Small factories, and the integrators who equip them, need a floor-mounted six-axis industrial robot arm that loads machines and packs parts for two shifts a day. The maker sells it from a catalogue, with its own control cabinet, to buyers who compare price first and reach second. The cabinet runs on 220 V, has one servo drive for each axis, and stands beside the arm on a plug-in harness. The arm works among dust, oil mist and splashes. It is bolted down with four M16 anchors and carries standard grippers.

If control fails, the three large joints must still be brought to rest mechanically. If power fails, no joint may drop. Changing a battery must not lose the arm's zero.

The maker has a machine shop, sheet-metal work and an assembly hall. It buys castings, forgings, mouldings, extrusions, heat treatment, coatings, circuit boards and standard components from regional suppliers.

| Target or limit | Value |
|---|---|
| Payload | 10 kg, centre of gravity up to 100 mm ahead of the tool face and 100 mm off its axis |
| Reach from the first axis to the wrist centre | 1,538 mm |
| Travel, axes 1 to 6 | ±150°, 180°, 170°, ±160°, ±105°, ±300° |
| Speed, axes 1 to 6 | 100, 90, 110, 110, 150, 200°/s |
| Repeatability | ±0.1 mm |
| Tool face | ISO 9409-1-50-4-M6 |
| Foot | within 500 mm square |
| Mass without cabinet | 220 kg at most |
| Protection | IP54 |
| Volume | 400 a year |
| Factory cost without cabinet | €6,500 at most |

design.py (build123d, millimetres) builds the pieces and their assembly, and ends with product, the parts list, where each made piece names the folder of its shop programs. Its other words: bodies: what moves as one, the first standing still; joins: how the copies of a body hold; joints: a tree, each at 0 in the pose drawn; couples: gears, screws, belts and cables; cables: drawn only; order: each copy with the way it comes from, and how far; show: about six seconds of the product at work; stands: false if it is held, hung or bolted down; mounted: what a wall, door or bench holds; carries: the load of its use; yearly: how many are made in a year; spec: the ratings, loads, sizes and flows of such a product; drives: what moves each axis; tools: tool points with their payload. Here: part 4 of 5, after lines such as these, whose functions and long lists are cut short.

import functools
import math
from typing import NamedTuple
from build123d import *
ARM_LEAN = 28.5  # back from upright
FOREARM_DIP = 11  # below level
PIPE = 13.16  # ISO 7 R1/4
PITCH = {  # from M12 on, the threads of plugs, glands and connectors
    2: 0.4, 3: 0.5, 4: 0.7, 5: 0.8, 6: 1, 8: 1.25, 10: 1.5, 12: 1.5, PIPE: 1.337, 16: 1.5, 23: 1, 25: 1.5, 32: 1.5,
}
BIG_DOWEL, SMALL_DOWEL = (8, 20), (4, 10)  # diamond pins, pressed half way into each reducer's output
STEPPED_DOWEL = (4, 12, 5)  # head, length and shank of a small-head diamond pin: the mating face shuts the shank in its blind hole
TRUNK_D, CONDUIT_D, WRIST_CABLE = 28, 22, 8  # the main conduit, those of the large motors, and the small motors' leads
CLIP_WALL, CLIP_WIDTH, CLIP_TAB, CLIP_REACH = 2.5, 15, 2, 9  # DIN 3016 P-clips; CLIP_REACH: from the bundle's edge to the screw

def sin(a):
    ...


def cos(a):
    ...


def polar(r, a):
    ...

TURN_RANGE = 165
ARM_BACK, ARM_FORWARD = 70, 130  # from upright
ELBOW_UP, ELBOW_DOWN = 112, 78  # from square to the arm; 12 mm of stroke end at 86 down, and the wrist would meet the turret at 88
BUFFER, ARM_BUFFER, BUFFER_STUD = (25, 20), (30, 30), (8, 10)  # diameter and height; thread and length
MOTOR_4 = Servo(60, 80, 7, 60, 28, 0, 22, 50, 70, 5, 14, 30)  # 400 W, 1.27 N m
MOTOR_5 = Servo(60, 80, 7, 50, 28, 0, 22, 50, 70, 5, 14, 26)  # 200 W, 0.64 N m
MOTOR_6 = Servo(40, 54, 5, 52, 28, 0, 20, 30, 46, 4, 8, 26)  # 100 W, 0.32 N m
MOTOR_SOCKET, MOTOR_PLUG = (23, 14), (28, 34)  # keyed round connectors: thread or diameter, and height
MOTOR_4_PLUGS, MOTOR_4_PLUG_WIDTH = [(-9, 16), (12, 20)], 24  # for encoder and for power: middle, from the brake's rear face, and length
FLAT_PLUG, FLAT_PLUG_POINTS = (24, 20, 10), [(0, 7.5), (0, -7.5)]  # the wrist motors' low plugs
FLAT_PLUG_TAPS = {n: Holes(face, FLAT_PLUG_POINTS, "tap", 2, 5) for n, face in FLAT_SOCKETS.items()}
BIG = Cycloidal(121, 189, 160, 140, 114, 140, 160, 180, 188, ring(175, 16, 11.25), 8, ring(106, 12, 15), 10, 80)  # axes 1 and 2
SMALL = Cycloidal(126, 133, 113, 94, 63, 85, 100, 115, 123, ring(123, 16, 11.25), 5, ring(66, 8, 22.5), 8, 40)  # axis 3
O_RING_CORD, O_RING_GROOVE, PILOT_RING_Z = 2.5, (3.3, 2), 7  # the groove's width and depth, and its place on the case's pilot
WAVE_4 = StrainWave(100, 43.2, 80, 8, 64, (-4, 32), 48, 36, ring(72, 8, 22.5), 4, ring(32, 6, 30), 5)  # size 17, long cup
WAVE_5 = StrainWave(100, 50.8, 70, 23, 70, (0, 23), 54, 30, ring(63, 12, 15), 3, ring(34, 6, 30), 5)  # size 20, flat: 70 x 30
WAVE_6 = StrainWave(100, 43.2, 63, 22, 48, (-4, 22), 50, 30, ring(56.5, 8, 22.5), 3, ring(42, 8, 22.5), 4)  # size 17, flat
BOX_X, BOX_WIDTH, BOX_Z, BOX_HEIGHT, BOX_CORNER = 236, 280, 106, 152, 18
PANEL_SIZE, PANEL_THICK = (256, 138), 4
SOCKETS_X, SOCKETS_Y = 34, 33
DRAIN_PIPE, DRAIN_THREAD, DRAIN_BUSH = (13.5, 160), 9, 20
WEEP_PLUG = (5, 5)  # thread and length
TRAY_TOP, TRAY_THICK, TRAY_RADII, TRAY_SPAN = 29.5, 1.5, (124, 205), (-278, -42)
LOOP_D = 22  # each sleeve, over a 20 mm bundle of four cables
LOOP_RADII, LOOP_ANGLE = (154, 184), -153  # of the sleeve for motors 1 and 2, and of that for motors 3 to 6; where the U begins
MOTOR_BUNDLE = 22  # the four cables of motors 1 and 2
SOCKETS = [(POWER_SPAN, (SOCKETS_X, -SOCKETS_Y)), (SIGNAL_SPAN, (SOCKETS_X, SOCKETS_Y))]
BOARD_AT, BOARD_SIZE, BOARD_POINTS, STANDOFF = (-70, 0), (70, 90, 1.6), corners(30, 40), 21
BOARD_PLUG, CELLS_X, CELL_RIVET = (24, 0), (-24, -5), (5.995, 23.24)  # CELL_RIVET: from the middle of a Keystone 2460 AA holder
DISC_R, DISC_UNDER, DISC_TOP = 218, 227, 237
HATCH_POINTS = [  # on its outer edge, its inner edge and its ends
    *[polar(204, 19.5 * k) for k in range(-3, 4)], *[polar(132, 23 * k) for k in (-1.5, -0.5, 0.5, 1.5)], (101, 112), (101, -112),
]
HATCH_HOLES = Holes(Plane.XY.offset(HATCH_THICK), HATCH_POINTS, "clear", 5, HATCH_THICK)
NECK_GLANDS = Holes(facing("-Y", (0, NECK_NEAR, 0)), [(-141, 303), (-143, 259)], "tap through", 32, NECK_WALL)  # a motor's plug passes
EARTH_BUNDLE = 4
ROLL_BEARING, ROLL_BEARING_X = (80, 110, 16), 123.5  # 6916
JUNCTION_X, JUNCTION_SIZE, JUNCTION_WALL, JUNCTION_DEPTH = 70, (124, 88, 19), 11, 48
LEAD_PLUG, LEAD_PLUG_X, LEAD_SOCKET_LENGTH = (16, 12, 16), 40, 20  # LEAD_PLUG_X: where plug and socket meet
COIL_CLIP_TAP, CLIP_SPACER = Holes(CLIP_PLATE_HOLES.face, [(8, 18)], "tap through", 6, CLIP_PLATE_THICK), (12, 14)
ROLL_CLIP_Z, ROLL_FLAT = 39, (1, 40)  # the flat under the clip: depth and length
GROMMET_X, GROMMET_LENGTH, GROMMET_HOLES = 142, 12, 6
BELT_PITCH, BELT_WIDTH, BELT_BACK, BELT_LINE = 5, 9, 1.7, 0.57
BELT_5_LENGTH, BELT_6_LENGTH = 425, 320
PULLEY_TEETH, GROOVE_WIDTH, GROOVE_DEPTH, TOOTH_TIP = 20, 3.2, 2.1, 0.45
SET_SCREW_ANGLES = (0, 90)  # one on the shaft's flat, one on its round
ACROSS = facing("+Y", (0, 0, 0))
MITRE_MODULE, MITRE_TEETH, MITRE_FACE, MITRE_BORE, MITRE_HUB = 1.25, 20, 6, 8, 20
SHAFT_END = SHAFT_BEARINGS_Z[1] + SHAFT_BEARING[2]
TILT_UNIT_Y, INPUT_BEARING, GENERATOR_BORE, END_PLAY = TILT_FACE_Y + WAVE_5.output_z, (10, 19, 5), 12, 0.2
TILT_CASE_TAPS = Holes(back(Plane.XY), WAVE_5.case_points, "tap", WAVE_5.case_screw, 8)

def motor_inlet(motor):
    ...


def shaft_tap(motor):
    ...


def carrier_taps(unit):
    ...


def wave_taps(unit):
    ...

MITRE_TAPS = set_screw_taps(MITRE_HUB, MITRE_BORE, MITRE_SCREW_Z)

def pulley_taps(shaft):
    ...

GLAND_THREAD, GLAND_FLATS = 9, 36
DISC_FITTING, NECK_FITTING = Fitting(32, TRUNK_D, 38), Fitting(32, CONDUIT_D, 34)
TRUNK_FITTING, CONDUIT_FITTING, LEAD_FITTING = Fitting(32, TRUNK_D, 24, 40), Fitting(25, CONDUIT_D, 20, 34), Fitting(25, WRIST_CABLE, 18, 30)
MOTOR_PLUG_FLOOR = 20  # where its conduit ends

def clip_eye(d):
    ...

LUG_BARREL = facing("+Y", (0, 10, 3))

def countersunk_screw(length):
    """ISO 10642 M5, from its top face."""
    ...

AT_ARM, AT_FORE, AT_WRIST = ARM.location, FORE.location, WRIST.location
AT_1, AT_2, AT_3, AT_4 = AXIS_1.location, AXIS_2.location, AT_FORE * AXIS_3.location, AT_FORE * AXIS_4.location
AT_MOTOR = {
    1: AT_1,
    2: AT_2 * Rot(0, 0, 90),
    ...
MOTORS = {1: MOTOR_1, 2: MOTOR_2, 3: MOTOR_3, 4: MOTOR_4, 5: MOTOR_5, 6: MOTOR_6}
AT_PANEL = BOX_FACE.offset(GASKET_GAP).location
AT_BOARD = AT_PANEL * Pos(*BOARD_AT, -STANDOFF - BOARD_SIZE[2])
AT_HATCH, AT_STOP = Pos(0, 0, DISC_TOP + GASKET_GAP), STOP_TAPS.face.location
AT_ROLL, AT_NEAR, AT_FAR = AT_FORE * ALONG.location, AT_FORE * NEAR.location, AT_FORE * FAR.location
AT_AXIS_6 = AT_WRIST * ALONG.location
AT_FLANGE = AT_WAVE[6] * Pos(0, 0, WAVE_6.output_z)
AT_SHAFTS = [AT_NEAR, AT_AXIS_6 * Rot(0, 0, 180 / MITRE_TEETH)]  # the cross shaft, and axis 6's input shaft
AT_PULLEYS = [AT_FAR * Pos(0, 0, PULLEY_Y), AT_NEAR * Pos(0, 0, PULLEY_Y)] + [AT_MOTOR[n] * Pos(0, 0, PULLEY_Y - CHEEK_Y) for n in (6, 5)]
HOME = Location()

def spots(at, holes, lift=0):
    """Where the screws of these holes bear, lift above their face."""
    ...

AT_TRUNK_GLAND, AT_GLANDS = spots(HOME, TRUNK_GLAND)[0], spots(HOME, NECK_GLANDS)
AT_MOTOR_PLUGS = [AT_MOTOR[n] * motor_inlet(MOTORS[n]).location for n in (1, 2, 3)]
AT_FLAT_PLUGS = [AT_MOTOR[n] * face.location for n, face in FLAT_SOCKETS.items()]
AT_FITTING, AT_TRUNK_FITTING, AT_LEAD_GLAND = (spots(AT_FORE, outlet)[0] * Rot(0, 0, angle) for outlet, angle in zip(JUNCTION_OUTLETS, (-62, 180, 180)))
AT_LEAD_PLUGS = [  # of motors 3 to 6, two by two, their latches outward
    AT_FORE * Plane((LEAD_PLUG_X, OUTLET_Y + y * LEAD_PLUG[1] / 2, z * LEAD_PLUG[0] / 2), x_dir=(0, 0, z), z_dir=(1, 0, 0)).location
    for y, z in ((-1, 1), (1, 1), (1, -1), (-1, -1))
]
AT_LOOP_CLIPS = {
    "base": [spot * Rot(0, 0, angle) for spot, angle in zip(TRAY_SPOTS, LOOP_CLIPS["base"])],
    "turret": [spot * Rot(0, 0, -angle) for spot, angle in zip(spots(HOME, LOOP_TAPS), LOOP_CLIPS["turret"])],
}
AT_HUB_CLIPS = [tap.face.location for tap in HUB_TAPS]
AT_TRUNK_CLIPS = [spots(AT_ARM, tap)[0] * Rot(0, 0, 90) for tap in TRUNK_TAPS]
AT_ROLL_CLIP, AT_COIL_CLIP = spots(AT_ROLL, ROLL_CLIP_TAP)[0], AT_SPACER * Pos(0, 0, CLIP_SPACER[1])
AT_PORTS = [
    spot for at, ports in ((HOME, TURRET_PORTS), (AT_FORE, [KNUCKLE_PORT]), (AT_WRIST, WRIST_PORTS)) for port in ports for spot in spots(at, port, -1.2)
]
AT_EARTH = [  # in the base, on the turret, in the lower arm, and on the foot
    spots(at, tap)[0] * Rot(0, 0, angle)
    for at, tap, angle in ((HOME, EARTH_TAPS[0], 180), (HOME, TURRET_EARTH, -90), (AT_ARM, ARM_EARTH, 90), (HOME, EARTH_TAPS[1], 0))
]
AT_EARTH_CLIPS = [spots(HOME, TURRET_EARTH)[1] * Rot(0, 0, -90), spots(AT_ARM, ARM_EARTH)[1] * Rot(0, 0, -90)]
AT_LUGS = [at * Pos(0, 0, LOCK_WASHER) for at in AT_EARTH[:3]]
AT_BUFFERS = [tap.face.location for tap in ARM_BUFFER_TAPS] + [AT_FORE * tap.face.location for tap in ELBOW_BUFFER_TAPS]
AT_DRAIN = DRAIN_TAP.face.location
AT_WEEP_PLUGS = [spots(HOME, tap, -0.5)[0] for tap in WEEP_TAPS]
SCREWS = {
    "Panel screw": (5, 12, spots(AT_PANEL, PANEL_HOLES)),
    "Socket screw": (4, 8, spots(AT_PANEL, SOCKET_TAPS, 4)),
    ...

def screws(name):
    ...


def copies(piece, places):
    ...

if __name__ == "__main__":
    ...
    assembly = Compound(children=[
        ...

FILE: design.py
        *screws("Panel screw"),  # Panel screw
        *screws("Socket screw"),  # Socket screw
        *screws("Earth screw"),  # Earth screw
        *screws("Board screw"),  # Board screw
        *screws("Stop screw"),  # Stop screw
        *screws("Clip screw"),  # Clip screw
        *screws("Coil clip screw"),  # Coil clip screw
        *screws("Tray screw"),  # Tray screw
        *copies(countersunk_screw(12), spots(AT_HATCH, HATCH_HOLES)),  # Hatch screw
        *screws("Door screw"),  # Door screw
        *screws("Case screw"),  # Case screw
        *screws("Carrier screw"),  # Carrier screw
        *screws("Elbow case screw"),  # Elbow case screw
        *screws("Elbow carrier screw"),  # Elbow carrier screw
        *screws("Gear screw"),  # Gear screw
        *screws("Motor screw"),  # Motor screw
        *screws("Shoulder motor screw"),  # Shoulder motor screw
        *screws("Roll motor screw"),  # Roll motor screw
        *screws("Tilt motor screw"),  # Tilt motor screw
        *screws("Flange motor screw"),  # Flange motor screw
        *screws("Rear cover screw"),  # Rear cover screw
        *screws("Unit screw"),  # Unit screw
        *screws("Output screw"),  # Output screw
        *screws("Input cap screw"),  # Input cap screw
        *screws("Tilt unit screw"),  # Tilt unit screw
        *screws("Tilt output screw"),  # Tilt output screw
        *screws("Pulley screw"),  # Pulley screw
        *screws("Roll generator screw"),  # Roll generator screw
        *screws("Flange generator screw"),  # Flange generator screw
        *screws("Root screw"),  # Root screw
        *screws("Plate screw"),  # Plate screw
        *screws("Trunnion screw"),  # Trunnion screw
        *screws("Cap screw"),  # Cap screw
        *screws("Side screw"),  # Side screw
        *screws("Flange unit screw"),  # Flange unit screw
        *screws("Nose screw"),  # Nose screw
        *screws("Flange screw"),  # Flange screw
        *screws("Sleeve screw"),  # Sleeve screw
        *screws("Lid screw"),  # Lid screw
        *screws("Clip plate screw"),  # Clip plate screw
        *screws("Plug screw"),  # Plug screw
    ])


# ---------------------------------------------------------------- product
def named(piece, first=1, last=None):
    """Copies first to last of a piece; all of them, if it is a screw and no range is given."""
    last = last or (len(SCREWS[piece][2]) if piece in SCREWS else first)
    return [f"{piece}-{k}" for k in range(first, last + 1)]


def point(at, x=0, y=0, z=0):
    return [round(v, 3) for v in (at * Pos(x, y, z)).position]


def way(at, x=0, y=0, z=1):
    return [round(v, 6) for v in ((at * Pos(x, y, z)).position - at.position).normalized()]


def tapped(*groups):
    return [
        {"male": False, "d": h.size, "pitch": PITCH[h.size], "from": point(spot), "to": point(spot, z=-h.depth)}
        for h in groups
        for spot in spots(HOME, h)
    ]


def thread(d, z0, z1, at=HOME, male=True):
    return [{"male": male, "d": d, "pitch": PITCH[d], "from": point(at, z=z0), "to": point(at, z=z1)}]


def stud(d, length):
    return thread(d, 0, -length)


def clip(d):
    return bought(f"rubber-lined P-clip DIN 3016, {d} x {CLIP_WIDTH}", round(2 * d / 3), "zinc steel")


def made(folder, material, finish):
    return {"folder": folder, "material": material, "finish": finish}


def bought(name, grams, finish="steel", material="steel", **more):
    return {"bought": name, "grams": grams, "finish": finish, "material": material, **more}


def timing_pulley(form, grams, shaft=0):
    threads = tapped(*pulley_taps(shaft)) if shaft else []
    return bought(f"timing pulley HTD {PULLEY_TEETH}-5M-{BELT_WIDTH}, {form}", grams, "aluminium", "aluminium", threads=threads)


YELLOW, BLACK = "#e39c18 paint", "#1d1d1f paint"
# The elbow housing and the forearm are A356-T6, heat-treated at the foundry before they are cut; the grade is listed without its temper
IRON, CAST_ALUMINIUM, ALUMINIUM, STEEL, PLATE = "ductile iron", "aluminium A356", "aluminium 6061-T6", "steel C45", "mild steel S235"
RUBBER = "rubber NBR"
PAINTED_OVER = ("Lid screw", "Rear cover screw", "Root screw", "Side screw", "Nose screw")
MOTOR_DATA = {  # rating, and grams of stator, rotor, brake and encoder
    1: ("1.5 kW 7.2 N m 2000 rpm (3000 at most)", 5200, 1900, 1900, 500),
    2: ("2 kW 9.5 N m 2000 rpm (3000 at most)", 6600, 2300, 2400, 500),
    3: ("1 kW 3.2 N m 3000 rpm (5000 at most)", 3200, 1200, 1400, 450),
    4: ("400 W 1.27 N m 3000 rpm (6000 at most)", 850, 320, 400, 130),
    5: ("200 W 0.64 N m 3000 rpm (6000 at most)", 600, 240, 400, 110),
    6: ("100 W 0.32 N m 3000 rpm (6000 at most)", 300, 110, 200, 60),
}

BIG_NAME, SMALL_NAME = (f"cycloidal reducer size {size}, ratio {unit.ratio}" for size, unit in ((80, BIG), (25, SMALL)))
DIAMOND_NAME = "hardened diamond locating pin {} x {}, shank p6, head f7"
LEAD_NAME = "keyed latching in-line connector, 4 poles of 15 A 630 V and 10 signal poles"
WAVE_NAMES = {
    "Roll": f"strain wave reducer size 17 high-torque, ratio {WAVE_4.ratio}",
    "Tilt": f"strain wave reducer size 20 flat, ratio {WAVE_5.ratio}",
    "Flange": f"strain wave reducer size 17 flat, ratio {WAVE_6.ratio}",
}

pieces = {
    "Base": made("base", IRON, BLACK),
    "Stop block": made("stop_block", STEEL, "blackened steel"),
    "Stop buffer": made("stop_buffer", "TPU", "black rubber"),  # 95 Shore A
    "Harness tray": made("harness_tray", "steel DC01", "zinc steel"),
    "Connector panel": made("connector_panel", PLATE, BLACK),
    "Battery door": made("battery_door", PLATE, BLACK),
    "Battery board": made("battery_board", "FR4", "green plastic"),
    "Turret": made("turret", IRON, YELLOW),
    "Hatch": made("hatch", PLATE, YELLOW),
    "Lower arm": made("lower_arm", IRON, YELLOW),
    "Elbow housing": made("elbow_housing", CAST_ALUMINIUM, YELLOW),
    "Junction lid": made("junction_lid", PLATE, YELLOW),
    "Clip plate": made("clip_plate", PLATE, "zinc steel"),
    "Rear cover": made("rear_cover", ALUMINIUM, YELLOW),
    "Roll shaft": made("roll_shaft", STEEL, YELLOW),
    "Forearm": made("forearm", CAST_ALUMINIUM, YELLOW),
    "Side cover": made("side_cover", CAST_ALUMINIUM, YELLOW),
    "Wrist body": made("wrist_body", ALUMINIUM, YELLOW),
    "Wrist nose": made("wrist_nose", ALUMINIUM, YELLOW),
    "Tool flange": made("tool_flange", STEEL, "blackened steel"),
    "Trunnion": made("trunnion", STEEL, "blackened steel"),
    "Bearing cap": made("bearing_cap", ALUMINIUM, "aluminium"),
    "Input cap": made("input_cap", ALUMINIUM, "aluminium"),
    "Tilt shaft": made("tilt_shaft", STEEL, "blackened steel"),
    "Gear sleeve": made("gear_sleeve", STEEL, "blackened steel"),
    "Mitre shaft": made("mitre_shaft", STEEL, "blackened steel"),
    "Tilt motor plate": made("motor_plate_5", PLATE, "zinc steel"),
    "Flange motor plate": made("motor_plate_6", PLATE, "zinc steel"),
    "Door gasket": made("door_gasket", RUBBER, "black rubber"),
    "Panel gasket": made("panel_gasket", RUBBER, "black rubber"),
    "Hatch gasket": made("hatch_gasket", RUBBER, "black rubber"),
    "Side gasket": made("side_gasket", RUBBER, "black rubber"),
    "Junction gasket": made("junction_gasket", RUBBER, "black rubber"),
    "Buffer": bought("polyurethane buffer 25 x 20, 95 Shore A, with M8 x 10 stud", 22, "black rubber", "TPU", threads=stud(*BUFFER_STUD)),
    "Arm buffer": bought("polyurethane buffer 30 x 30, 95 Shore A, with M8 x 10 stud", 38, "#d9a030 plastic", "TPU", threads=stud(*BUFFER_STUD)),
    "Pulley": timing_pulley("one flange, hub, bore 8", 24, MITRE_BORE),
    "Tilt pulley": timing_pulley("one flange, D bore 8", 18),
    "Flange motor pulley": timing_pulley("two flanges, hub, bore 8", 33, MOTOR_6.shaft),
    "Motor pulley": timing_pulley("two flanges, hub, bore 14", 26, MOTOR_5.shaft),
    "Pulley washer": bought("large washer ISO 7093 M4", 0.8, "zinc steel"),
    "Edge guard": bought("rubber edge trim for 5 mm walls", 5, "black rubber", RUBBER),
    "Shoulder label": bought("self-adhesive polyurethane label 50 x 50, printed: sling the arm before loosening motor 2", 0.9, "white plastic", "TPU"),
    "Elbow label": bought("self-adhesive polyurethane label 50 x 50, printed: sling the arm before loosening motor 3", 0.9, "white plastic", "TPU"),
    "Drain pipe": bought(
        "pipe nipple EN 10241 R1/4 x 160", 100, "zinc steel",
        threads=stud(PIPE, DRAIN_THREAD) + thread(PIPE, -DRAIN_THREAD, 0, Pos(0, 0, DRAIN_PIPE[1] - DRAIN_THREAD)),
    ),
    "Drain cap": bought("pipe cap EN 10241 Rp1/4", 14, BLACK, threads=thread(PIPE, 1 - DRAIN_THREAD, 2, male=False)),
    "Drain bush": bought("rubber pipe bush 13 x 20", 3, "black rubber", RUBBER),
    "Weep plug": bought("flush sintered drain and breather plug M5, IP54", 0.6, "blackened steel", "stainless steel 316", threads=stud(*WEEP_PLUG)),
    "Rim seal": bought("self-adhesive axial lip seal profile 5 x 2.5", 12, "black rubber", RUBBER),
    "Cable grommet": bought("split rubber grommet 56 x 12, for two 8 mm cables", 33, "black rubber", RUBBER),
    "Power socket": bought(
        "heavy-duty modular socket size 24B, pins: 9 of 40 A, 36 of 10 A and earth, 250 V, motor power and brakes", 380, "dark grey paint", "aluminium",
    ),
    "Signal socket": bought("heavy-duty socket size 10B, 42 sleeves, encoder signals, 50 V", 220, "dark grey paint", "aluminium"),
    "Motor plug": bought(
        "keyed hybrid plug M23, 30 A 630 V, with conduit adapter", 70, "black plastic", "zinc", threads=thread(MOTOR_SOCKET[0], 1, MOTOR_SOCKET[1], male=False),
    ),
    "Lead socket": bought(LEAD_NAME, 6, "white plastic", "PBT-GF30"),
    "Lead plug": bought(LEAD_NAME, 6, "white plastic", "PBT-GF30"),
    "Plug tie": bought("releasable push-mount standoff cable tie, 4.6 wide, for a 5 mm hole", 2, "black plastic", "PA6"),
    "Clip spacer": bought("spacer sleeve 12 x 6.4 x 14", 9, "zinc steel"),
    "Flat plug": bought("keyed low-profile servo plug, 6 A 250 V", 7, "black plastic", "PBT-GF30"),
    "Standoff": {"bought": f"STANDOFF M3x{PANEL_THICK + STANDOFF}"},
    "Hub clip": clip(MOTOR_BUNDLE),
    "Trunk clip": clip(TRUNK_D),
    "Loop clip": clip(LOOP_D),
    "Roll clip": clip(2 * WRIST_CABLE),
    "Earth clip": clip(EARTH_BUNDLE),
    "Carrier dowel": bought(DIAMOND_NAME.format(*BIG_DOWEL), 6.3),
    "Stepped dowel": bought("hardened small-head diamond locating pin {} x {}, shank {} p6, head f7".format(*STEPPED_DOWEL), 1.3),
    "Dowel": bought(DIAMOND_NAME.format(*SMALL_DOWEL), 0.8),
    "Gear shim": bought("shim ring DIN 988 8 x 14 x 0.2", 0.2),
    "Shaft seal": bought("radial lip seal 10 x 19 x 7", 2, "black rubber", "rubber FKM"),
    "Earth lock washer": bought("serrated lock washer DIN 6798 A6.4", 0.4, "zinc steel"),
    "Earth lug": bought("crimp ring lug DIN 46234 6-6", 1.5, "copper", "copper"),
    "Earth washer": {"bought": "ISO7089 M6"},
    "Mitre gear": bought("hardened steel mitre gear, module 1.25, 20 teeth, bore 8", 30, threads=tapped(*MITRE_TAPS)),
    "Tilt belt": bought(f"toothed belt HTD {BELT_5_LENGTH}-5M-9", 15, "black rubber", "rubber"),
    "Flange belt": bought(f"toothed belt HTD {BELT_6_LENGTH}-5M-9", 12, "black rubber", "rubber"),
    "Reducer case": bought(BIG_NAME, 3900),
    "Reducer carrier": bought(BIG_NAME, 5400, threads=tapped(carrier_taps(BIG))),
    "Input gear": bought(BIG_NAME, 700),
    "Elbow reducer case": bought(SMALL_NAME, 1700),
    "Elbow reducer carrier": bought(SMALL_NAME, 2100, threads=tapped(carrier_taps(SMALL))),
    "Elbow input gear": bought(SMALL_NAME, 480),
    **{
        name: {"bought": f"ORING {d:g}x{O_RING_CORD}", "material": RUBBER}
        for name, d in (
            ("Case O-ring", BIG.pilot_ring), ("Carrier O-ring", BIG.face_ring),
            ("Elbow case O-ring", SMALL.pilot_ring), ("Elbow O-ring", SMALL.face_ring),
        )
    },
    "Motor seal": bought("radial lip seal 40 x 62 x 8", 22, "black rubber", "rubber FKM"),
    "Roll seal": bought("radial lip seal 85 x 110 x 10", 55, "black rubber", "rubber NBR"),
    "Grease plug": bought("screw plug DIN 908 M16 x 1.5", 24, "zinc steel", threads=stud(16, 12)),
    "Port plug": bought("taper plug DIN 906 M12 x 1.5", 6, YELLOW, threads=stud(12, 10)),
    "Roll bearing outer": bought("ball bearing 6916-2RS C3, 80 x 110 x 16", 250),
    "Roll bearing inner": bought("ball bearing 6916-2RS C3, 80 x 110 x 16", 130),
    "Tilt bearing outer": bought("ball bearing 6807-2RS C3, 35 x 47 x 7", 19),
    "Tilt bearing inner": bought("ball bearing 6807-2RS C3, 35 x 47 x 7", 10),
    "Shaft bearing outer": bought("ball bearing 6900-2RS C3, 10 x 22 x 6", 6),
    "Shaft bearing inner": bought("ball bearing 6900-2RS C3, 10 x 22 x 6", 3),
    "Input bearing outer": bought("ball bearing 6800-2RS C3, 10 x 19 x 5", 4),
    "Input bearing inner": bought("ball bearing 6800-2RS C3, 10 x 19 x 5", 2),
    "Trunk gland": bought("split conduit fitting M32 x 1.5, straight, for 28 mm", 30, "black plastic", "PA6", threads=stud(32, GLAND_THREAD)),
    "Conduit gland": bought("split conduit fitting M32 x 1.5, straight, for 22 mm", 26, "black plastic", "PA6", threads=stud(32, GLAND_THREAD)),
    "Angle fitting": bought("swivel conduit fitting M25 x 1.5, 90 degrees", 28, "black plastic", "PA6", threads=stud(25, GLAND_THREAD)),
    "Trunk fitting": bought("split swivel conduit fitting M32 x 1.5, 90 degrees, metal", 110, BLACK, "zinc", threads=stud(32, GLAND_THREAD)),
    "Lead gland": bought(
        "swivel cable gland M25 x 1.5, 90 degrees, with split reducing insert for 6 to 9 mm", 18, "black plastic", "PA6", threads=stud(25, GLAND_THREAD),
    ),
    "Hatch screw": {"bought": "ISO10642 M5x12", "finish": YELLOW},
    "Gear set screw": {"bought": "ISO4026 M4x6"},
    "Pulley set screw": {"bought": "ISO4026 M4x8"},
    "Motor set screw": {"bought": "ISO4026 M4x5"},
    **{
        name: {"bought": f"ISO4762 M{d}x{length}", "finish": YELLOW if name in PAINTED_OVER else "blackened steel"}
        for name, (d, length, _) in SCREWS.items()
    },
}
for n, (rating, *grams) in MOTOR_DATA.items():
    motor, finish = MOTORS[n], "#c9cacf paint" if n == 4 else BLACK
    name = f"AC servo motor 220 V {rating} with shaft seal, 24 V brake, thermal protector and absolute encoder"
    socket = thread(MOTOR_SOCKET[0], MOTOR_SOCKET[1], 0, motor_inlet(motor).location)
    pieces[f"Motor {n} stator"] = bought(name, grams[0], finish, "aluminium", threads=tapped(FLAT_PLUG_TAPS[n]) if n == 6 else [])
    pieces[f"Motor {n} rotor"] = bought(name, grams[1], threads=tapped(shaft_tap(motor)) if n <= 4 else [])
    pieces[f"Motor {n} brake"] = bought(name, grams[2], finish, "aluminium", threads=socket if n <= 3 else [])
    pieces[f"Motor {n} encoder"] = bought(name, grams[3], finish, "aluminium", threads=tapped(FLAT_PLUG_TAPS[n]) if n == 5 else [])
for axis, unit, grams in (("Roll", WAVE_4, (460, 190, 100)), ("Tilt", WAVE_5, (330, 230, 90)), ("Flange", WAVE_6, (250, 170, 80))):
    pieces[f"{axis} unit case"] = bought(WAVE_NAMES[axis], grams[0], threads=tapped(TILT_CASE_TAPS) if unit is WAVE_5 else [])
    pieces[f"{axis} unit output"] = bought(WAVE_NAMES[axis], grams[1], threads=tapped(wave_taps(unit)))
    pieces[f"{axis} wave generator"] = bought(WAVE_NAMES[axis], grams[2])


def frame(n):
    return [f"Motor {n} {part}-1" for part in ("stator", "brake", "encoder")]


def whole_motor(n):
    return [*frame(n), f"Motor {n} rotor-1"]


def wave_unit(axis):
    return [f"{axis} unit case-1", f"{axis} unit output-1"]


def bearing(name, k=1):
    return [f"{name} bearing outer-{k}", f"{name} bearing inner-{k}"]


def earthing(k):
    return [f"Earth lock washer-{k}", f"Earth lug-{k}", f"Earth screw-{k}"]


HATCH_SCREWS = named("Hatch screw", 1, len(HATCH_POINTS))
bodies = {
    "base": ["Base-1"],
    "turret": [
        "Turret-1", *named("Loop clip", 3, 4), *named("Clip screw", 9), "Hatch gasket-1", "Hatch-1",
        *HATCH_SCREWS, *named("Reducer case", 1, 2), *named("Case O-ring", 1, 2), *named("Case screw"), *frame(1), *frame(2),
        *named("Motor screw", 1, 4), *named("Shoulder motor screw"), *named("Motor seal", 1, 2), "Trunk gland-1",
        *named("Conduit gland", 1, 2), *named("Motor plug", 1, 2), *named("Port plug", 1, 3), *named("Arm buffer", 1, 2),
        *named("Hub clip", 1, 3), *named("Clip screw", 1, 3), *earthing(2), "Earth clip-1", "Clip screw-7", "Shoulder label-1",
    ],
    "lower arm": [
        "Lower arm-1", "Reducer carrier-2", "Carrier O-ring-2", *named("Carrier screw", 13),
        "Elbow reducer carrier-1", "Elbow O-ring-1", *named("Elbow carrier screw"), *named("Grease plug", 1, 2),
        *named("Carrier dowel", 2, 3), *named("Trunk clip", 1, 2), *named("Clip screw", 4, 5), *earthing(3),
        "Earth clip-2", "Clip screw-8",
    ],
    "elbow": [
        "Elbow housing-1", "Elbow reducer case-1", *named("Elbow case screw"), *frame(3), *named("Motor screw", 5),
        "Motor seal-3", "Rear cover-1", *named("Rear cover screw"), *frame(4), *named("Roll motor screw"),
        "Roll unit case-1", *named("Unit screw"), "Roll bearing outer-1", "Roll seal-1", "Trunk fitting-1",
        "Motor plug-3", "Lead gland-1", "Angle fitting-1", "Elbow case O-ring-1", "Port plug-4", *named("Buffer", 1, 2),
        "Junction lid-1", "Junction gasket-1", *named("Lid screw"), "Clip plate-1", *named("Clip plate screw"), "Stepped dowel-1",
        *named("Lead socket", 1, 4), *named("Lead plug", 1, 4), "Plug tie-1", "Roll clip-2", "Clip spacer-1", *named("Coil clip screw"), "Elbow label-1",
    ],
    "forearm": [
        "Forearm-1", "Roll shaft-1", "Cable grommet-1", *named("Side gasket", 1, 2), "Roll unit output-1",
        "Roll bearing inner-1", *named("Output screw"), *named("Root screw"), *named("Side cover", 1, 2),
        *named("Side screw"), *frame(5), *frame(6), "Tilt motor plate-1", "Flange motor plate-1",
        *named("Tilt motor screw"), *named("Flange motor screw"), *named("Plate screw"), "Tilt unit case-1",
        "Bearing cap-1", *named("Cap screw"), "Tilt bearing outer-1", "Tilt belt-1",
        "Flange belt-1", "Edge guard-1", "Roll clip-1", "Clip screw-6", "Dowel-1", "Stepped dowel-2", *named("Flat plug", 1, 2),
        *named("Plug screw"), "Input cap-1", *named("Input cap screw"), *named("Tilt unit screw"), "Input bearing outer-2",
    ],
    "wrist": [
        "Wrist body-1", "Tilt unit output-1", *named("Tilt output screw"), "Input bearing outer-1", "Trunnion-1", *named("Trunnion screw"),
        "Tilt bearing inner-1", "Gear sleeve-1", *named("Shaft bearing outer", 1, 4), "Flange unit case-1",
        *named("Flange unit screw"), "Wrist nose-1", *named("Nose screw"), *named("Sleeve screw"), "Dowel-2",
        *named("Shaft seal", 1, 2), *named("Port plug", 5, 6),
    ],
    "flange": ["Tool flange-1", "Flange unit output-1", *named("Flange screw"), "Dowel-3"],
    "rotor 1": ["Motor 1 rotor-1", "Input gear-1", "Gear screw-1"],
    "rotor 2": ["Motor 2 rotor-1", "Input gear-2", "Gear screw-2"],
    "rotor 3": ["Motor 3 rotor-1", "Elbow input gear-1", "Gear screw-3"],
    "rotor 4": ["Motor 4 rotor-1", "Roll wave generator-1", "Roll generator screw-1"],
    "rotor 5": ["Motor 5 rotor-1", "Motor pulley-1", *named("Motor set screw", 1, 2)],
    "rotor 6": ["Motor 6 rotor-1", "Flange motor pulley-1", *named("Pulley set screw", 3, 4)],
    "tilt input": [
        "Tilt shaft-1", "Tilt wave generator-1", *named("Input bearing inner", 1, 2), "Tilt pulley-1", "Pulley washer-1", *named("Pulley screw"),
    ],
    "cross shaft": [
        "Mitre shaft-1", "Mitre gear-1", "Gear shim-1", *named("Gear set screw", 1, 2), *named("Shaft bearing inner", 1, 2),
        "Pulley-1", *named("Pulley set screw", 1, 2),
    ],
    "flange input": [
        "Mitre shaft-2", "Mitre gear-2", "Gear shim-2", *named("Gear set screw", 3, 4), *named("Shaft bearing inner", 3, 4),
        "Flange wave generator-1", "Flange generator screw-1",
    ],
}

joins = [
    *[[post, "Connector panel-1", "press"] for post in named("Standoff", 1, 4)],
    *[[f"Motor seal-{k}", housing, "press"] for k, housing in ((1, "Turret-1"), (2, "Turret-1"), (3, "Elbow housing-1"))],
    ["Rim seal-1", "Base-1", "glue"],
    ["Cable grommet-1", "Roll shaft-1", "press"],
    ["Roll seal-1", "Elbow housing-1", "press"],
    ["Roll bearing inner-1", "Roll shaft-1", "press"],
    ["Tilt bearing outer-1", "Bearing cap-1", "press"],
    *[[f"Shaft bearing inner-{k}", f"Mitre shaft-{(k + 1) // 2}", "press"] for k in range(1, 5)],
    *[[part, "Tilt shaft-1", "press"] for part in ("Tilt wave generator-1", *named("Input bearing inner", 1, 2))],
    *[[f"Stepped dowel-{k}", seat, "press"] for k, seat in enumerate(["Elbow housing-1", "Roll shaft-1"], 1)],
    ["Plug tie-1", "Clip plate-1", "press"],
    *[["Plug tie-1", socket, "tie"] for socket in named("Lead socket", 1, 4)],
    *[[f"Shaft seal-{k}", housing, "press"] for k, housing in enumerate(["Trunnion-1", "Gear sleeve-1"], 1)],
    *[[f"Carrier dowel-{k}", carrier, "press"] for k, carrier in enumerate([*named("Reducer carrier", 1, 2), "Elbow reducer carrier-1"], 1)],
    *[[f"Dowel-{k}", f"{axis} unit output-1", "press"] for k, axis in enumerate(WAVE_NAMES, 1)],
    ["Stop buffer-1", "Stop block-1", "press"],
    ["Drain bush-1", "Base-1", "press"],
    ["Edge guard-1", "Roll shaft-1", "glue"],
    ["Shoulder label-1", "Turret-1", "glue"],
    ["Elbow label-1", "Elbow housing-1", "glue"],
]


def hinge(name, on, moves, at, span=None, sign=1):
    return {"name": name, "type": "hinge", "on": on, "moves": moves, "at": point(at), "axis": way(at, z=sign), **({"range": span} if span else {})}


# Axes 1 to 3 have buffered stops just past their ranges; the wrist's axes have the controller's limits, as is usual.
ELBOW_FOLD = ARM_LEAN + FOREARM_DIP
joints = [
    hinge("axis 1", "base", "turret", AT_1 * Pos(0, 0, BIG.flange_z), [-TURN_RANGE, TURN_RANGE], -1),
    hinge("axis 2", "turret", "lower arm", AT_2 * Pos(0, 0, BIG.flange_z), [ARM_LEAN - ARM_BACK, ARM_LEAN + ARM_FORWARD], -1),
    hinge("axis 3", "lower arm", "elbow", AT_3 * Pos(0, 0, SMALL.flange_z), [-ELBOW_UP - ELBOW_FOLD, ELBOW_DOWN - ELBOW_FOLD], -1),
    hinge("axis 4", "elbow", "forearm", AT_ROLL * Pos(0, 0, ROLL_BEARING_X), [-180, 180]),
    hinge("axis 5", "forearm", "wrist", AT_WRIST * ACROSS.location, [-120, 120]),
    hinge("axis 6", "wrist", "flange", AT_FLANGE, [-360, 360]),
    *[hinge(f"motor {n}", on, f"rotor {n}", AT_MOTOR[n]) for n, on in enumerate(("turret", "turret", "elbow", "elbow", "forearm", "forearm"), 1)],
    hinge("tilt input", "forearm", "tilt input", AT_FAR * Pos(0, 0, TILT_UNIT_Y)),
    hinge("cross shaft", "wrist", "cross shaft", AT_NEAR * Pos(0, 0, SHAFT_END)),
    hinge("flange input", "wrist", "flange input", AT_AXIS_6 * Pos(0, 0, SHAFT_END)),
]

couples = [
    {"follows": "motor 1", "drive": "axis 1", "ratio": BIG.ratio, "between": ["Input gear-1", "Reducer carrier-1"], "unit": True},
    {"follows": "motor 2", "drive": "axis 2", "ratio": -BIG.ratio, "between": ["Input gear-2", "Reducer carrier-2"], "unit": True},
    {"follows": "motor 3", "drive": "axis 3", "ratio": SMALL.ratio, "between": ["Elbow input gear-1", "Elbow reducer carrier-1"], "unit": True},
    {"follows": "motor 4", "drive": "axis 4", "ratio": -WAVE_4.ratio, "between": ["Roll wave generator-1", "Roll unit output-1"], "unit": True},
    {"follows": "tilt input", "drive": "axis 5", "ratio": WAVE_5.ratio, "between": ["Tilt wave generator-1", "Tilt unit output-1"], "unit": True},
    {"follows": "motor 5", "drive": "tilt input", "between": ["Motor pulley-1", "Tilt pulley-1"], "belt": "Tilt belt-1"},
    {
        "follows": "flange input", "drive": "axis 6", "ratio": -WAVE_6.ratio,
        "between": ["Flange wave generator-1", "Flange unit output-1"], "unit": True,
    },
    {"follows": "cross shaft", "drive": "flange input", "ratio": -1, "between": ["Mitre gear-1", "Mitre gear-2"]},
    # The cross shaft also turns with the wrist, so the controller adds axis 5's angle to motor 6's; a couple has one driver
    {"follows": "motor 6", "drive": "cross shaft", "between": ["Flange motor pulley-1", "Pulley-1"], "belt": "Flange belt-1"},
]

# Rated torque is the lesser of the reducer's rating and motor x ratio x 0.8 (0.72 through a strain-wave unit); peak torque is the reducer's.
drives = [
    {
        "joint": f"axis {n}", "by": [f"Motor {n} stator-1", f"Motor {n} rotor-1"], "rated": rated, "peak": peak,
        "speed": speed, "brake": True, **({"with": "axis 5"} if n == 6 else {}),
    }
    for n, (rated, peak, speed) in enumerate([(690, 1960, 110), (784, 1960, 100), (245, 612, 127), (31, 70, 125), (28, 57, 168), (16, 37, 240)], 1)
]


def via(body, at, x, y, z, *heading):
    """A cable's point and heading, in the frame at."""
    return [body, point(at, x, y, z), way(at, *heading)]


def run(body, at, *places):
    """Several of them: x, y, z and the heading's x, y, z."""
    return [via(body, at, *place) for place in places]


def cable(d, *through, finish="black rubber"):
    return {"d": d, "finish": finish, "through": list(through)}


def mouth(body, at, size, heading):
    """Where a conduit leaves its fitting."""
    return via(body, at, size.length, 0, size.height, *((heading, 0, 0) if size.length else (0, 0, heading)))


def foot(body, at):
    return via(body, at, 0, 0, -GLAND_THREAD, 0, 0, 1)


def leaving(body, at, size):
    r = size.height + GLAND_THREAD
    bend = [via(body, at, r - r * cos(45), 0, r * sin(45) - GLAND_THREAD, 1, 0, 1)] if size.length else []
    return [foot(body, at), *bend, mouth(body, at, size, 1)]


def into_motor(body, n):
    """Into the back of a large motor's plug."""
    return [via(body, AT_MOTOR_PLUGS[n - 1], 0, 0, z, 0, 0, -1) for z in (MOTOR_PLUG[1], MOTOR_PLUG_FLOOR)]


def into_motor_4(k):
    """Into the side of motor 4's encoder plug or power plug."""
    return via("elbow", AT_MOTOR[4], MOTOR_4.side / 2 + 11, -MOTOR_4_PLUG_WIDTH / 2, MOTOR_4_PLUGS[k][0] - MOTOR_4.stator - MOTOR_4.brake, 0, 1, 0)


def from_socket(k, x, y=0):
    """From a contact of the power or the signal socket, x and y from its middle."""
    return via("base", AT_PANEL * Pos(*SOCKETS[k][1]), x, y, PANEL_THICK - 14, 0, 0, -1)


def on_ring(body, r, angle, z, turning=1, rising=0):
    return via(body, HOME, *polar(r, angle), z, -turning * sin(angle), turning * cos(angle), rising)


def in_clip(body, at, d, heading, along=0):
    """Through a clip's eye, or off its middle along the clip."""
    return via(body, at * Pos(clip_eye(d).origin), along, 0, 0, 0, heading, 0)


def at_lug(body, k, heading):
    return via(body, AT_LUGS[k] * LUG_BARREL.location, 0, 0, 1, 0, 0, heading)


def service_loop(socket, x):
    """From a socket's contact round a loose turn, which lets the panel come 150 mm forward, toward the loop's clips."""
    start, (cx, cy, r), z = from_socket(socket, x), SERVICE_TURN, SERVICE_Z[socket]
    y = start[1][1]
    if socket:  # the signal socket lies high: its leads drop under the trunk's way
        out = run("base", HOME, (210, y, 132, -1, 0, -1), (203, y + 2, 112, -0.1, 0.3, -1), (198, y + 16, 92, -0.2, 1, -0.7))
    else:
        out = run("base", HOME, (cx + r + 10, y + 10, z, -1, 1, 0), (cx + r, y + r, z, 0, 1, 0))
    u_turn = [via("base", HOME, cx + r * cos(a), cy + r * sin(a), z, -sin(a), cos(a), 0) for a in range(0, 181, 45)]
    return [start, *out, *u_turn, on_ring("base", 140, -15, z - 8, -1, -0.15)]


def rolling_loop(k):
    """From its clip along the tray, up a U of 87 mm radius (four diameters), and back under the disc to its clip there."""
    r, low, high = LOOP_RADII[k], TRAY_TOP + LOOP_D / 2, DISC_UNDER - LOOP_D / 2 - 1.5
    radius = (high - low) / 2
    bend = [
        on_ring("base" if a < 90 else "turret", r, LOOP_ANGLE - math.degrees(radius * sin(a) / r), low + radius * (1 - cos(a)), -cos(a), sin(a))
        for a in range(0, 181, 30)
    ]
    return [
        in_clip("base", AT_LOOP_CLIPS["base"][k], LOOP_D, -1), *[on_ring("base", r, LOOP_ANGLE + a, low, -1) for a in (60, 30)], *bend,
        *[on_ring("turret", r, LOOP_ANGLE + a, high) for a in (30, 60)], in_clip("turret", AT_LOOP_CLIPS["turret"][k], LOOP_D, -1),
    ]


def to_large_motor(k):
    """From the loop round the hub, up the neck and through the conduit of motor 1 or 2."""
    return [
        *rolling_loop(0),
        via("turret", HOME, 111, -74, 192, 0.15, 1, -0.2),
        *[in_clip("turret", at, MOTOR_BUNDLE, 1) for at in AT_HUB_CLIPS],
        *run("turret", HOME, *NECK_WAYS[k]),
        *TURRET_CONDUITS[k],
    ]


def through_trunk(k):
    """One of the four leads, from the power socket through the loop and the trunk to its plug in the junction box."""
    bend = via("elbow", AT_TRUNK_FITTING, *((15, 0, 14, -0.9, 0, -1) if k in (0, 3) else (17, 0, 20, -1, 0, -0.4)))
    return [*service_loop(0, -25 + 8 * k), *OUTER_SLEEVE, *TRUNK, bend, via("elbow", AT_LEAD_PLUGS[k], 0, 0, -LEAD_PLUG[2], 0, 0, 1)]


def laced(vias):
    """The earth lead's way, tied to the trunk's side."""
    gap = (TRUNK_D + EARTH_BUNDLE) / 2
    return [[body, point(Pos(Vector(at) + Vector(-to[1], to[0], 0).normalized() * gap)), to] for body, at, to in vias]


def from_lead_socket(k):
    return via("elbow", AT_LEAD_PLUGS[k], 0, 0, LEAD_SOCKET_LENGTH, 0, 0, 1)


def helix(s):
    """Two loose turns round the roll shaft, from clip to clip; half a turn of axis 4 draws them in to 41 mm radius or lets them out to 67."""
    first, last = HELIX_X + s * WRIST_CABLE / 2, HELIX_END + s * WRIST_CABLE / 2
    points = []
    for a in range(105, -481, -45):
        x = first + (last - first) * (170 - a) / 710
        points.append(via("elbow" if a > -180 else "forearm", AT_ROLL, *polar(HELIX_R + (a + 180) / 60, a), x, sin(a), -cos(a), -0.06))
    return [in_clip("elbow", AT_COIL_CLIP, 2 * WRIST_CABLE, -1, s * WRIST_CABLE / 2), *points]


def coiled(x):
    """Slack, coiled in the forearm's tube, so that a wrist motor comes out of its window with its plug, and the forearm off its shaft."""
    return [via("forearm", AT_FORE, x + 14 * n, *polar(24, 45 * n - 90), 0.75, cos(45 * n), sin(45 * n)) for n in range(12)]


def into_flat_plug(k):
    return via("forearm", AT_FLAT_PLUGS[k], FLAT_PLUG[0] / 2, 0, FLAT_PLUG[2] / 2, -1, 0, 0)


SERVICE_TURN, SERVICE_Z = (159, 72, 34), (BOX_Z - SOCKETS_Y, 85)  # of the leads behind the panel: centre and radius, and heights
HELIX_R, HELIX_X, HELIX_END = 51, JUNCTION_X + COIL_CLIP_TAP.points[0][0] + WRIST_CABLE + CLIP_REACH, ROLL_CLIP_Z + WRIST_CABLE + CLIP_REACH
NECK_WAYS = [  # places and headings
    [(-114, 72, 203, -1, -0.7, 0.8), (-140, 43, 245, -0.2, -0.65, 1), (-143, 17, 278, 0, -0.95, 1)],
    [(-115, 62, 205, -0.9, -1, 0.75), (-135, 30, 231, -0.4, -1, 0.8)],
]
WRIST_WAYS = [  # of motors 5 and 6: from the socket to the coil, from the coil into the roll shaft, and from the tube to the motor
    (
        [(81, -92, -10, 1, 1, -0.2), (89, -77, -9, 0.3, 1, 0.3), (91, -62, 0, 0, 0.85, 1)],
        [(-25, 31, 53, 1, 0.55, 0.15), (3, 33, 62, 1, -0.5, 0.5), (16, 8, 85, -0.1, -0.85, 1), (6, -5, 116, -0.35, -0.1, 1)],
        [(425, 2, 22, 1, -0.1, 0), (459, 8, 30, 1, 0.5, 0.5), (478, 23, 38, 0.8, 1, 0.15), (489, 48, 38, 0.4, 1, -0.3), (495, 62, 22, 0.2, 0.2, -1)],
    ),
    (
        [(81, -107, -12, 1, 0.55, -0.35), (98, -85, -16, 0.3, 1, 0.15), (101, -63, -4, -0.1, 0.85, 1)],
        [(-37, 20, 59, 0.7, 1, 0), (-19, 33, 60, 1, 0.25, 0.15), (4, 30, 67, 1, -0.6, 0.5), (17, 8, 90, -0.1, -0.6, 1), (7, 4, 118, -0.45, 0.05, 1)],
        [(440, -6, 27, 1, -0.6, 0.15), (480, -27, 34, 1, -0.25, 0.15), (523, -30, 33, 1, 0.25, -0.25), (546, -13, 26, 0.5, 1, -0.2)],
    ),
]

# The conduits, in which the motors' cables run. The trunk begins at its fitting in the turret's disc. It is clipped in the arm, and arches over
# axis 2 in 540 mm, whose ends come 426 apart at most, and over axis 3 in 440 mm, whose ends come 260 apart. Neither arch bends under 65 mm.
OVER_AXIS_2 = [
    *run("turret", HOME, (22, 196, 347, -0.35, 0.95, 1), (-14, 256, 385, -0.9, 1, 0.4), (-82, 295, 400, -1, 0.15, 0.15)),
    *run("lower arm", AT_ARM, (32, 25, 267, 0.05, -1, -1), (54, -7, 205, 0.65, -0.2, -1), (105, -5, 159, 1, 0.15, -0.5)),
]
OVER_AXIS_3 = [
    *run("lower arm", AT_ARM, (600, 13, 132, 1, 0.5, 0.8), (634, 35, 170, 0.7, 0.4, 1), (668, 44, 220, 0.75, -0.05, 1)),
    *run("elbow", AT_FORE, (-47, -260, -101, 0.05, -0.25, 1), (-38, -252, -42, 0.3, 0.55, 1), (-21, -203, -4, 0.2, 1, 0.25)),
]
OUTER_SLEEVE = [
    *rolling_loop(1),
    *run(
        "turret", HOME, (172, -72, 188, 0.4, 1, -0.35), (183, -5, 158, -0.05, 1, -0.45), (163, 67, 137, -0.5, 1, -0.1),
        (111, 121, 132, -1, 0.6, 0.05), (65, 147, 151, -1, 0.55, 0.85), (38, 161, 188, -0.4, 0.2, 1),
    ),
]
TRUNK = [
    *leaving("turret", AT_TRUNK_GLAND, DISC_FITTING),
    *OVER_AXIS_2,
    in_clip("lower arm", AT_TRUNK_CLIPS[0], TRUNK_D, -1),
    *run("lower arm", AT_ARM, (221, 0, 139, 1, 0, -0.05), (350, 0, 135, 1, 0, -0.1), (485, 0, 115, 1, 0, -0.1)),
    in_clip("lower arm", AT_TRUNK_CLIPS[1], TRUNK_D, -1),
    *OVER_AXIS_3,
    mouth("elbow", AT_TRUNK_FITTING, TRUNK_FITTING, -1),
]
ELBOW_CONDUIT = [
    *run(
        "elbow", HOME, (-63, 52, 998, -0.15, -0.5, -1), (-61, -8, 918, 0.45, -1, -0.85), (1, -100, 865, 1, -1, -0.35),
        (63, -138, 839, 1, -0.25, -0.15), (106, -152, 855, 0.8, -0.35, 1),
    ),
    *into_motor("elbow", 3),
]
MOTOR_4_FORK = via("elbow", AT_FORE, -112, -55, -18, -0.6, 0.5, -0.8)  # here the power and brake cores leave the lead as a tail
TURRET_CONDUITS = [
    [
        *leaving("turret", AT_GLANDS[0], NECK_FITTING),
        *run(
            "turret", HOME, (-122, -135, 294, 0.8, -1, -0.2), (-50, -160, 289, 1, 0.1, 0.15), (54, -128, 322, 1, 0.5, 0.45),
            (124, -82, 352, 1, 1, 0.65), (138, -52, 370, -0.1, 1, 0.6), (123, -30, 386, -1, 0.55, 0.45),
        ),
        *into_motor("turret", 1),
    ],
    [
        *leaving("turret", AT_GLANDS[1], NECK_FITTING),
        *run("turret", HOME, (-181, -153, NECK_GLANDS.points[1][1], -1, -0.7, 0), (-203, -168, 270, -0.8, -0.55, 1)),  # level over axis 1's stop
        *into_motor("turret", 2),
    ],
]

# Supplies, all from the cabinet, whose two-channel stop circuit cuts the six drives and the brake supply:
#   motor power  220 V three-phase from each axis's own servo drive; 9, 12, 6, 2.8, 1.6 and 1.1 A rated. The drives limit the current to what
#                the reducers bear: 26, 26, 11, 2.2, 2 and 1.8 A. Motors 1 to 3 take the power socket's nine 40 A pins, motors 4 to 6 nine of 10 A
#   brakes       24 V DC, 0.9 A for each large motor and 0.3 A for each small one, from each drive's brake output, twelve 10 A pins
#   protectors   24 V, 10 mA from each drive's thermal input through its motor's protector, twelve 10 A pins
#   encoders     5 V, 0.1 A each, with a shielded RS-485 pair to each drive, 30 contacts of the signal socket
#   back-up      3.3 V, 0.4 mA from the battery board, spliced into the encoder leads at the signal socket
#   earth        from the power socket to its own screw in the base, by a core of each motor's cable to the motor and its link,
#                and by a lead from the turret to the lower arm
# The main harness is finished and tested on the bench, and every plug passes the holes on its way. Motors 1 and 2 each have a power and brake
# cable and an encoder cable, which go through the turret's neck to one 28 mm plug; the holes there are 30.5. The trunk carries the hybrid leads
# of motors 3 to 6 to slim plugs in the junction box. From there four finished leads go on, each put in socket first: one in a conduit to motor 3,
# one that forks to motor 4's two plugs, and two through the roll shaft.
# The encoder cores of the trunk's leads leave at its first clip as one tail
cables = [
    cable(TRUNK_D, *TRUNK),
    cable(LOOP_D, *rolling_loop(0)),
    cable(LOOP_D, *OUTER_SLEEVE, TRUNK[0]),
    *[cable(10, *service_loop(0, -45 + 10 * k), *to_large_motor(k)) for k in (0, 1)],
    *[cable(6, *service_loop(1, -18 + 8 * k), *to_large_motor(k)) for k in (0, 1)],
    *[cable(CONDUIT_D, *conduit) for conduit in (*TURRET_CONDUITS, [mouth("elbow", AT_FITTING, CONDUIT_FITTING, 1), *ELBOW_CONDUIT])],
    *[cable(d, *through_trunk(k)) for k, d in enumerate((9, WRIST_CABLE, WRIST_CABLE, WRIST_CABLE))],
    cable(9, from_lead_socket(0), *leaving("elbow", AT_FITTING, CONDUIT_FITTING), *ELBOW_CONDUIT),
    cable(
        WRIST_CABLE,
        from_lead_socket(1),
        via("elbow", AT_FORE, 84, -101, 15, 1, -0.1, 1),
        *leaving("elbow", AT_LEAD_GLAND, LEAD_FITTING),
        via("elbow", AT_FORE, -50, -80, 45, -1, 0.35, -0.45),
        MOTOR_4_FORK,
        into_motor_4(0),
    ),
    cable(5, MOTOR_4_FORK, into_motor_4(1)),
    *[
        cable(
            WRIST_CABLE,
            from_lead_socket(2 + k),
            *run("elbow", AT_FORE, *to_coil),
            *helix(s),
            in_clip("forearm", AT_ROLL_CLIP, 2 * WRIST_CABLE, 1, s * WRIST_CABLE / 2),
            *run("forearm", AT_ROLL, *to_shaft),
            *[via("forearm", AT_FORE, GROMMET_X + x, 0, s * GROMMET_HOLES, 1, 0, 0) for x in (0, GROMMET_LENGTH)],
            *coiled(245 + 7 * s),
            *run("forearm", AT_FORE, *to_motor),
            into_flat_plug(k),
        )
        for k, s, (to_coil, to_shaft, to_motor) in zip((0, 1), (-1, 1), WRIST_WAYS)
    ],
    cable(6, *service_loop(1, -2), rolling_loop(1)[0]),
    cable(
        4, via("base", AT_BOARD, *BOARD_PLUG, 8, 1, 0, 0), *run("base", HOME, (210, -22, 108, -1, 0.7, 0.3), (196, -3, 123, 0, 0.6, 1)),
        via("base", AT_PANEL * Pos(*SOCKETS[1][1]), -26, 0, PANEL_THICK - 14, 0, 0, 1), finish="red rubber",
    ),
    cable(
        4,
        from_socket(0, 48, -12),
        *run("base", HOME, (200, 61, 58, -0.45, -1, -0.1), (198, -16, 56, -0.35, -1, 0), (175, -36, 54, -1, 0, -0.1), (150, -12, 51, -0.2, 1, -0.1)),
        at_lug("base", 0, -1),
        finish="green rubber",
    ),
    cable(  # 500 mm between its clips, which come 352 apart at most
        EARTH_BUNDLE,
        at_lug("turret", 1, 1),
        in_clip("turret", AT_EARTH_CLIPS[0], EARTH_BUNDLE, 1),
        *run("turret", HOME, (-6, 180, 248, 1, 0, 0.8), (7, 181, 278, 0.1, 0, 1)),
        *laced(OVER_AXIS_2[:-1]),
        via("lower arm", AT_ARM, 78, 28, 164, 0.8, 0.4, -1),
        in_clip("lower arm", AT_EARTH_CLIPS[1], EARTH_BUNDLE, 1),
        at_lug("lower arm", 2, -1),
        finish="green rubber",
    ),
]


def put(names, at, travel, sign=1):
    """One step: these copies come in along the z axis of the frame at."""
    return {"put": names if isinstance(names, list) else [names], "from": way(at, z=sign), "travel": travel}


def group(name, first, *steps):
    return {"group": name, "steps": [{"put": first if isinstance(first, list) else [first]}, *steps]}


def set_screw_steps(piece, first, at):
    return [put(f"{piece}-{first + k}", at * Rot(0, 0, angle) * Rot(0, 90, 0), 20) for k, angle in enumerate(SET_SCREW_ANGLES)]


def clip_steps(name, k, at, travel):
    return [put(name, at, travel), put(f"Clip screw-{k}", at, travel)]


def earth_steps(k, travel):
    return [put(name, AT_EARTH[k - 1], travel) for name in earthing(k)]


def flat_plug_steps(k):
    return [put(f"Flat plug-{k}", AT_FLAT_PLUGS[k - 1], 15), put(named("Plug screw", 2 * k - 1, 2 * k), AT_FLAT_PLUGS[k - 1], 20)]


def reducer_steps(n, at, unit, seal):
    """The reducer, with the O-ring on its pilot and the dowel in its carrier, goes into its housing."""
    return [group(f"reducer {n}", unit, put(seal, at, 15, -1), put(f"Carrier dowel-{n}", at, 15)), put(f"@reducer {n}", at, 80)]


def motor_steps(n, at, gear, gear_screw, travel):
    """The input gear, or the wave generator, is screwed to the motor's shaft and goes in with it."""
    return [group(f"motor {n}", whole_motor(n), put(gear, at, 60), put(gear_screw, at, 150)), put(f"@motor {n}", at, travel, -1)]


def shaft_steps(k):
    """Each bearing is pressed on by its inner ring; the outer rings slide into their bores."""
    at = AT_SHAFTS[k - 1]
    return [
        put(f"Shaft seal-{k}", at, 20, -1),
        group(f"mitre shaft {k}", f"Mitre shaft-{k}", put(bearing("Shaft", 2 * k), at, 50, -1)), put(f"@mitre shaft {k}", at, 60),
        put(bearing("Shaft", 2 * k - 1), at, 25, -1), put(f"Gear shim-{k}", at, 25, -1), put(f"Mitre gear-{k}", at, 25, -1),
        *set_screw_steps("Gear set screw", 2 * k - 1, at),
    ]


order = [
    {"put": ["Base-1"]},
    put("Stop block-1", HOME, 30),
    put(named("Stop screw"), HOME, 50),
    put("Stop buffer-1", HOME, 30),
    put("Drain bush-1", AT_DRAIN, 15),
    put("Drain pipe-1", AT_DRAIN, 170),
    put("Drain cap-1", AT_DRAIN, 15),
    *[put(f"Weep plug-{k}", at, 10) for k, at in enumerate(AT_WEEP_PLUGS, 1)],
    *earth_steps(1, 220),
    *[put(name, HOME, 220) for name in ("Earth lock washer-4", "Earth washer-1", "Earth screw-4", "Harness tray-1")],
    put(named("Loop clip", 1, 2), HOME, 220),  # with the finished harness, whose other ends are led up as the turret is lowered
    put(named("Tray screw"), HOME, 220),
    put("Rim seal-1", HOME, 20),
    group(
        "turret",
        "Turret-1",
        *[put(f"Port plug-{k}", AT_PORTS[k - 1], 200 if k < 3 else 15) for k in range(1, 4)],
        *[put(f"Arm buffer-{k}", AT_BUFFERS[k - 1], 15) for k in (1, 2)],
        *[step for k in (1, 2, 3) for step in clip_steps(f"Hub clip-{k}", k, AT_HUB_CLIPS[k - 1], 15)],
        *[step for k, at in enumerate(AT_LOOP_CLIPS["turret"]) for step in clip_steps(f"Loop clip-{k + 3}", k + 9, at, 20)],
        *earth_steps(2, 20),
        *clip_steps("Earth clip-1", 7, HOME, 20),
        *reducer_steps(1, AT_1, ["Reducer case-1", "Reducer carrier-1"], "Case O-ring-1"),
        put(named("Case screw", 1, 16), AT_1, 50),
        put("Motor seal-1", AT_1, 30, -1),
        *motor_steps(1, AT_1, "Input gear-1", "Gear screw-1", 400),
        put(named("Motor screw", 1, 4), AT_1, 200, -1),
        put("Carrier O-ring-1", AT_1, 20),  # grease holds it in its groove
    ),
    put("@turret", HOME, 180),
    put(named("Carrier screw", 1, 12), HOME, 60, -1),
    *reducer_steps(2, AT_2, ["Reducer case-2", "Reducer carrier-2"], "Case O-ring-2"),
    put(named("Case screw", 17), AT_2, 50),
    put("Motor seal-2", AT_2, 30, -1),
    *motor_steps(2, AT_2, "Input gear-2", "Gear screw-2", 200),
    put(named("Shoulder motor screw"), AT_2, 190, -1),
    put("Shoulder label-1", HOME, 20),
    put("Carrier O-ring-2", AT_2, 20),
    put("Lower arm-1", AT_2, 50),
    put(named("Carrier screw", 13), AT_2, 60),
    put("Grease plug-1", AT_2, 40),
    group(
        "roll drive",
        "Rear cover-1",
        put(wave_unit("Roll"), AT_4, 20),
        put(named("Unit screw"), AT_4, 50),
        put("Dowel-1", AT_4, 15),
        *motor_steps(4, AT_4, "Roll wave generator-1", "Roll generator screw-1", 50),
        put(named("Roll motor screw"), AT_4, 130, -1),
    ),
    group(
        "elbow",
        "Elbow housing-1",
        put("@roll drive", AT_4, 70, -1),
        put(named("Rear cover screw"), AT_4, 25, -1),
        group(
            "roll shaft", "Roll shaft-1", put("Roll seal-1", AT_4, 140, -1), put(bearing("Roll"), AT_4, 130, -1),
            put("Edge guard-1", AT_FORE, 30), put("Stepped dowel-2", AT_4, 15),
        ),
        put("@roll shaft", AT_4, 150),  # its flange presses the seal home, over a split shim that is then pulled out
        put(named("Output screw"), AT_4, 160),
        put("Port plug-4", AT_PORTS[3], 15),
        *[put(f"Buffer-{k}", AT_BUFFERS[k + 1], 15) for k in (1, 2)],
        put("Stepped dowel-1", AT_3, 30),
        *reducer_steps(3, AT_3, ["Elbow reducer case-1", "Elbow reducer carrier-1"], "Elbow case O-ring-1"),
        put(named("Elbow case screw"), AT_3, 40),
        put("Motor seal-3", AT_3, 45, -1),
        *motor_steps(3, AT_3, "Elbow input gear-1", "Gear screw-3", 150),
        put(named("Motor screw", 5), AT_3, 180, -1),
        put("Elbow label-1", AT_NEAR, 20),
        put("Elbow O-ring-1", AT_3, 20),
    ),
    put("@elbow", AT_3, 50, -1),
    put(named("Elbow carrier screw"), AT_3, 90),
    put("Grease plug-2", AT_3, 70),
    group(
        "tilt shaft", "Tilt shaft-1", put("Tilt wave generator-1", AT_FAR, 30), put(bearing("Input", 1), AT_FAR, 10, -1),
        put(bearing("Input", 2), AT_FAR, 20),
    ),
    group(
        "tilt drive", wave_unit("Tilt"), put("Dowel-2", AT_FAR, 15, -1), put("@tilt shaft", AT_FAR, 30), put("Input cap-1", AT_FAR, 30),
        put(named("Tilt unit screw"), AT_FAR, 20), *[put(name, AT_FAR, 20) for name in ("Tilt pulley-1", "Pulley washer-1", "Pulley screw-1")],
    ),
    group("cross shaft", "Trunnion-1", *shaft_steps(1), put("Pulley-1", AT_NEAR, 30), *set_screw_steps("Pulley set screw", 1, AT_PULLEYS[1])),
    group("flange input", "Gear sleeve-1", *shaft_steps(2)),
    group("bearing cap", "Bearing cap-1", put(bearing("Tilt"), AT_NEAR, 20, -1)),
    group("wrist body", "Wrist body-1", *[put(f"Port plug-{k}", AT_PORTS[k - 1], 15) for k in (5, 6)]),
    group(
        "tilt motor", "Tilt motor plate-1", put(whole_motor(5), AT_FAR, 40, -1), put(named("Tilt motor screw"), AT_FAR, 120, -1),
        put("Motor pulley-1", AT_FAR, 30), *set_screw_steps("Motor set screw", 1, AT_PULLEYS[3]),
    ),
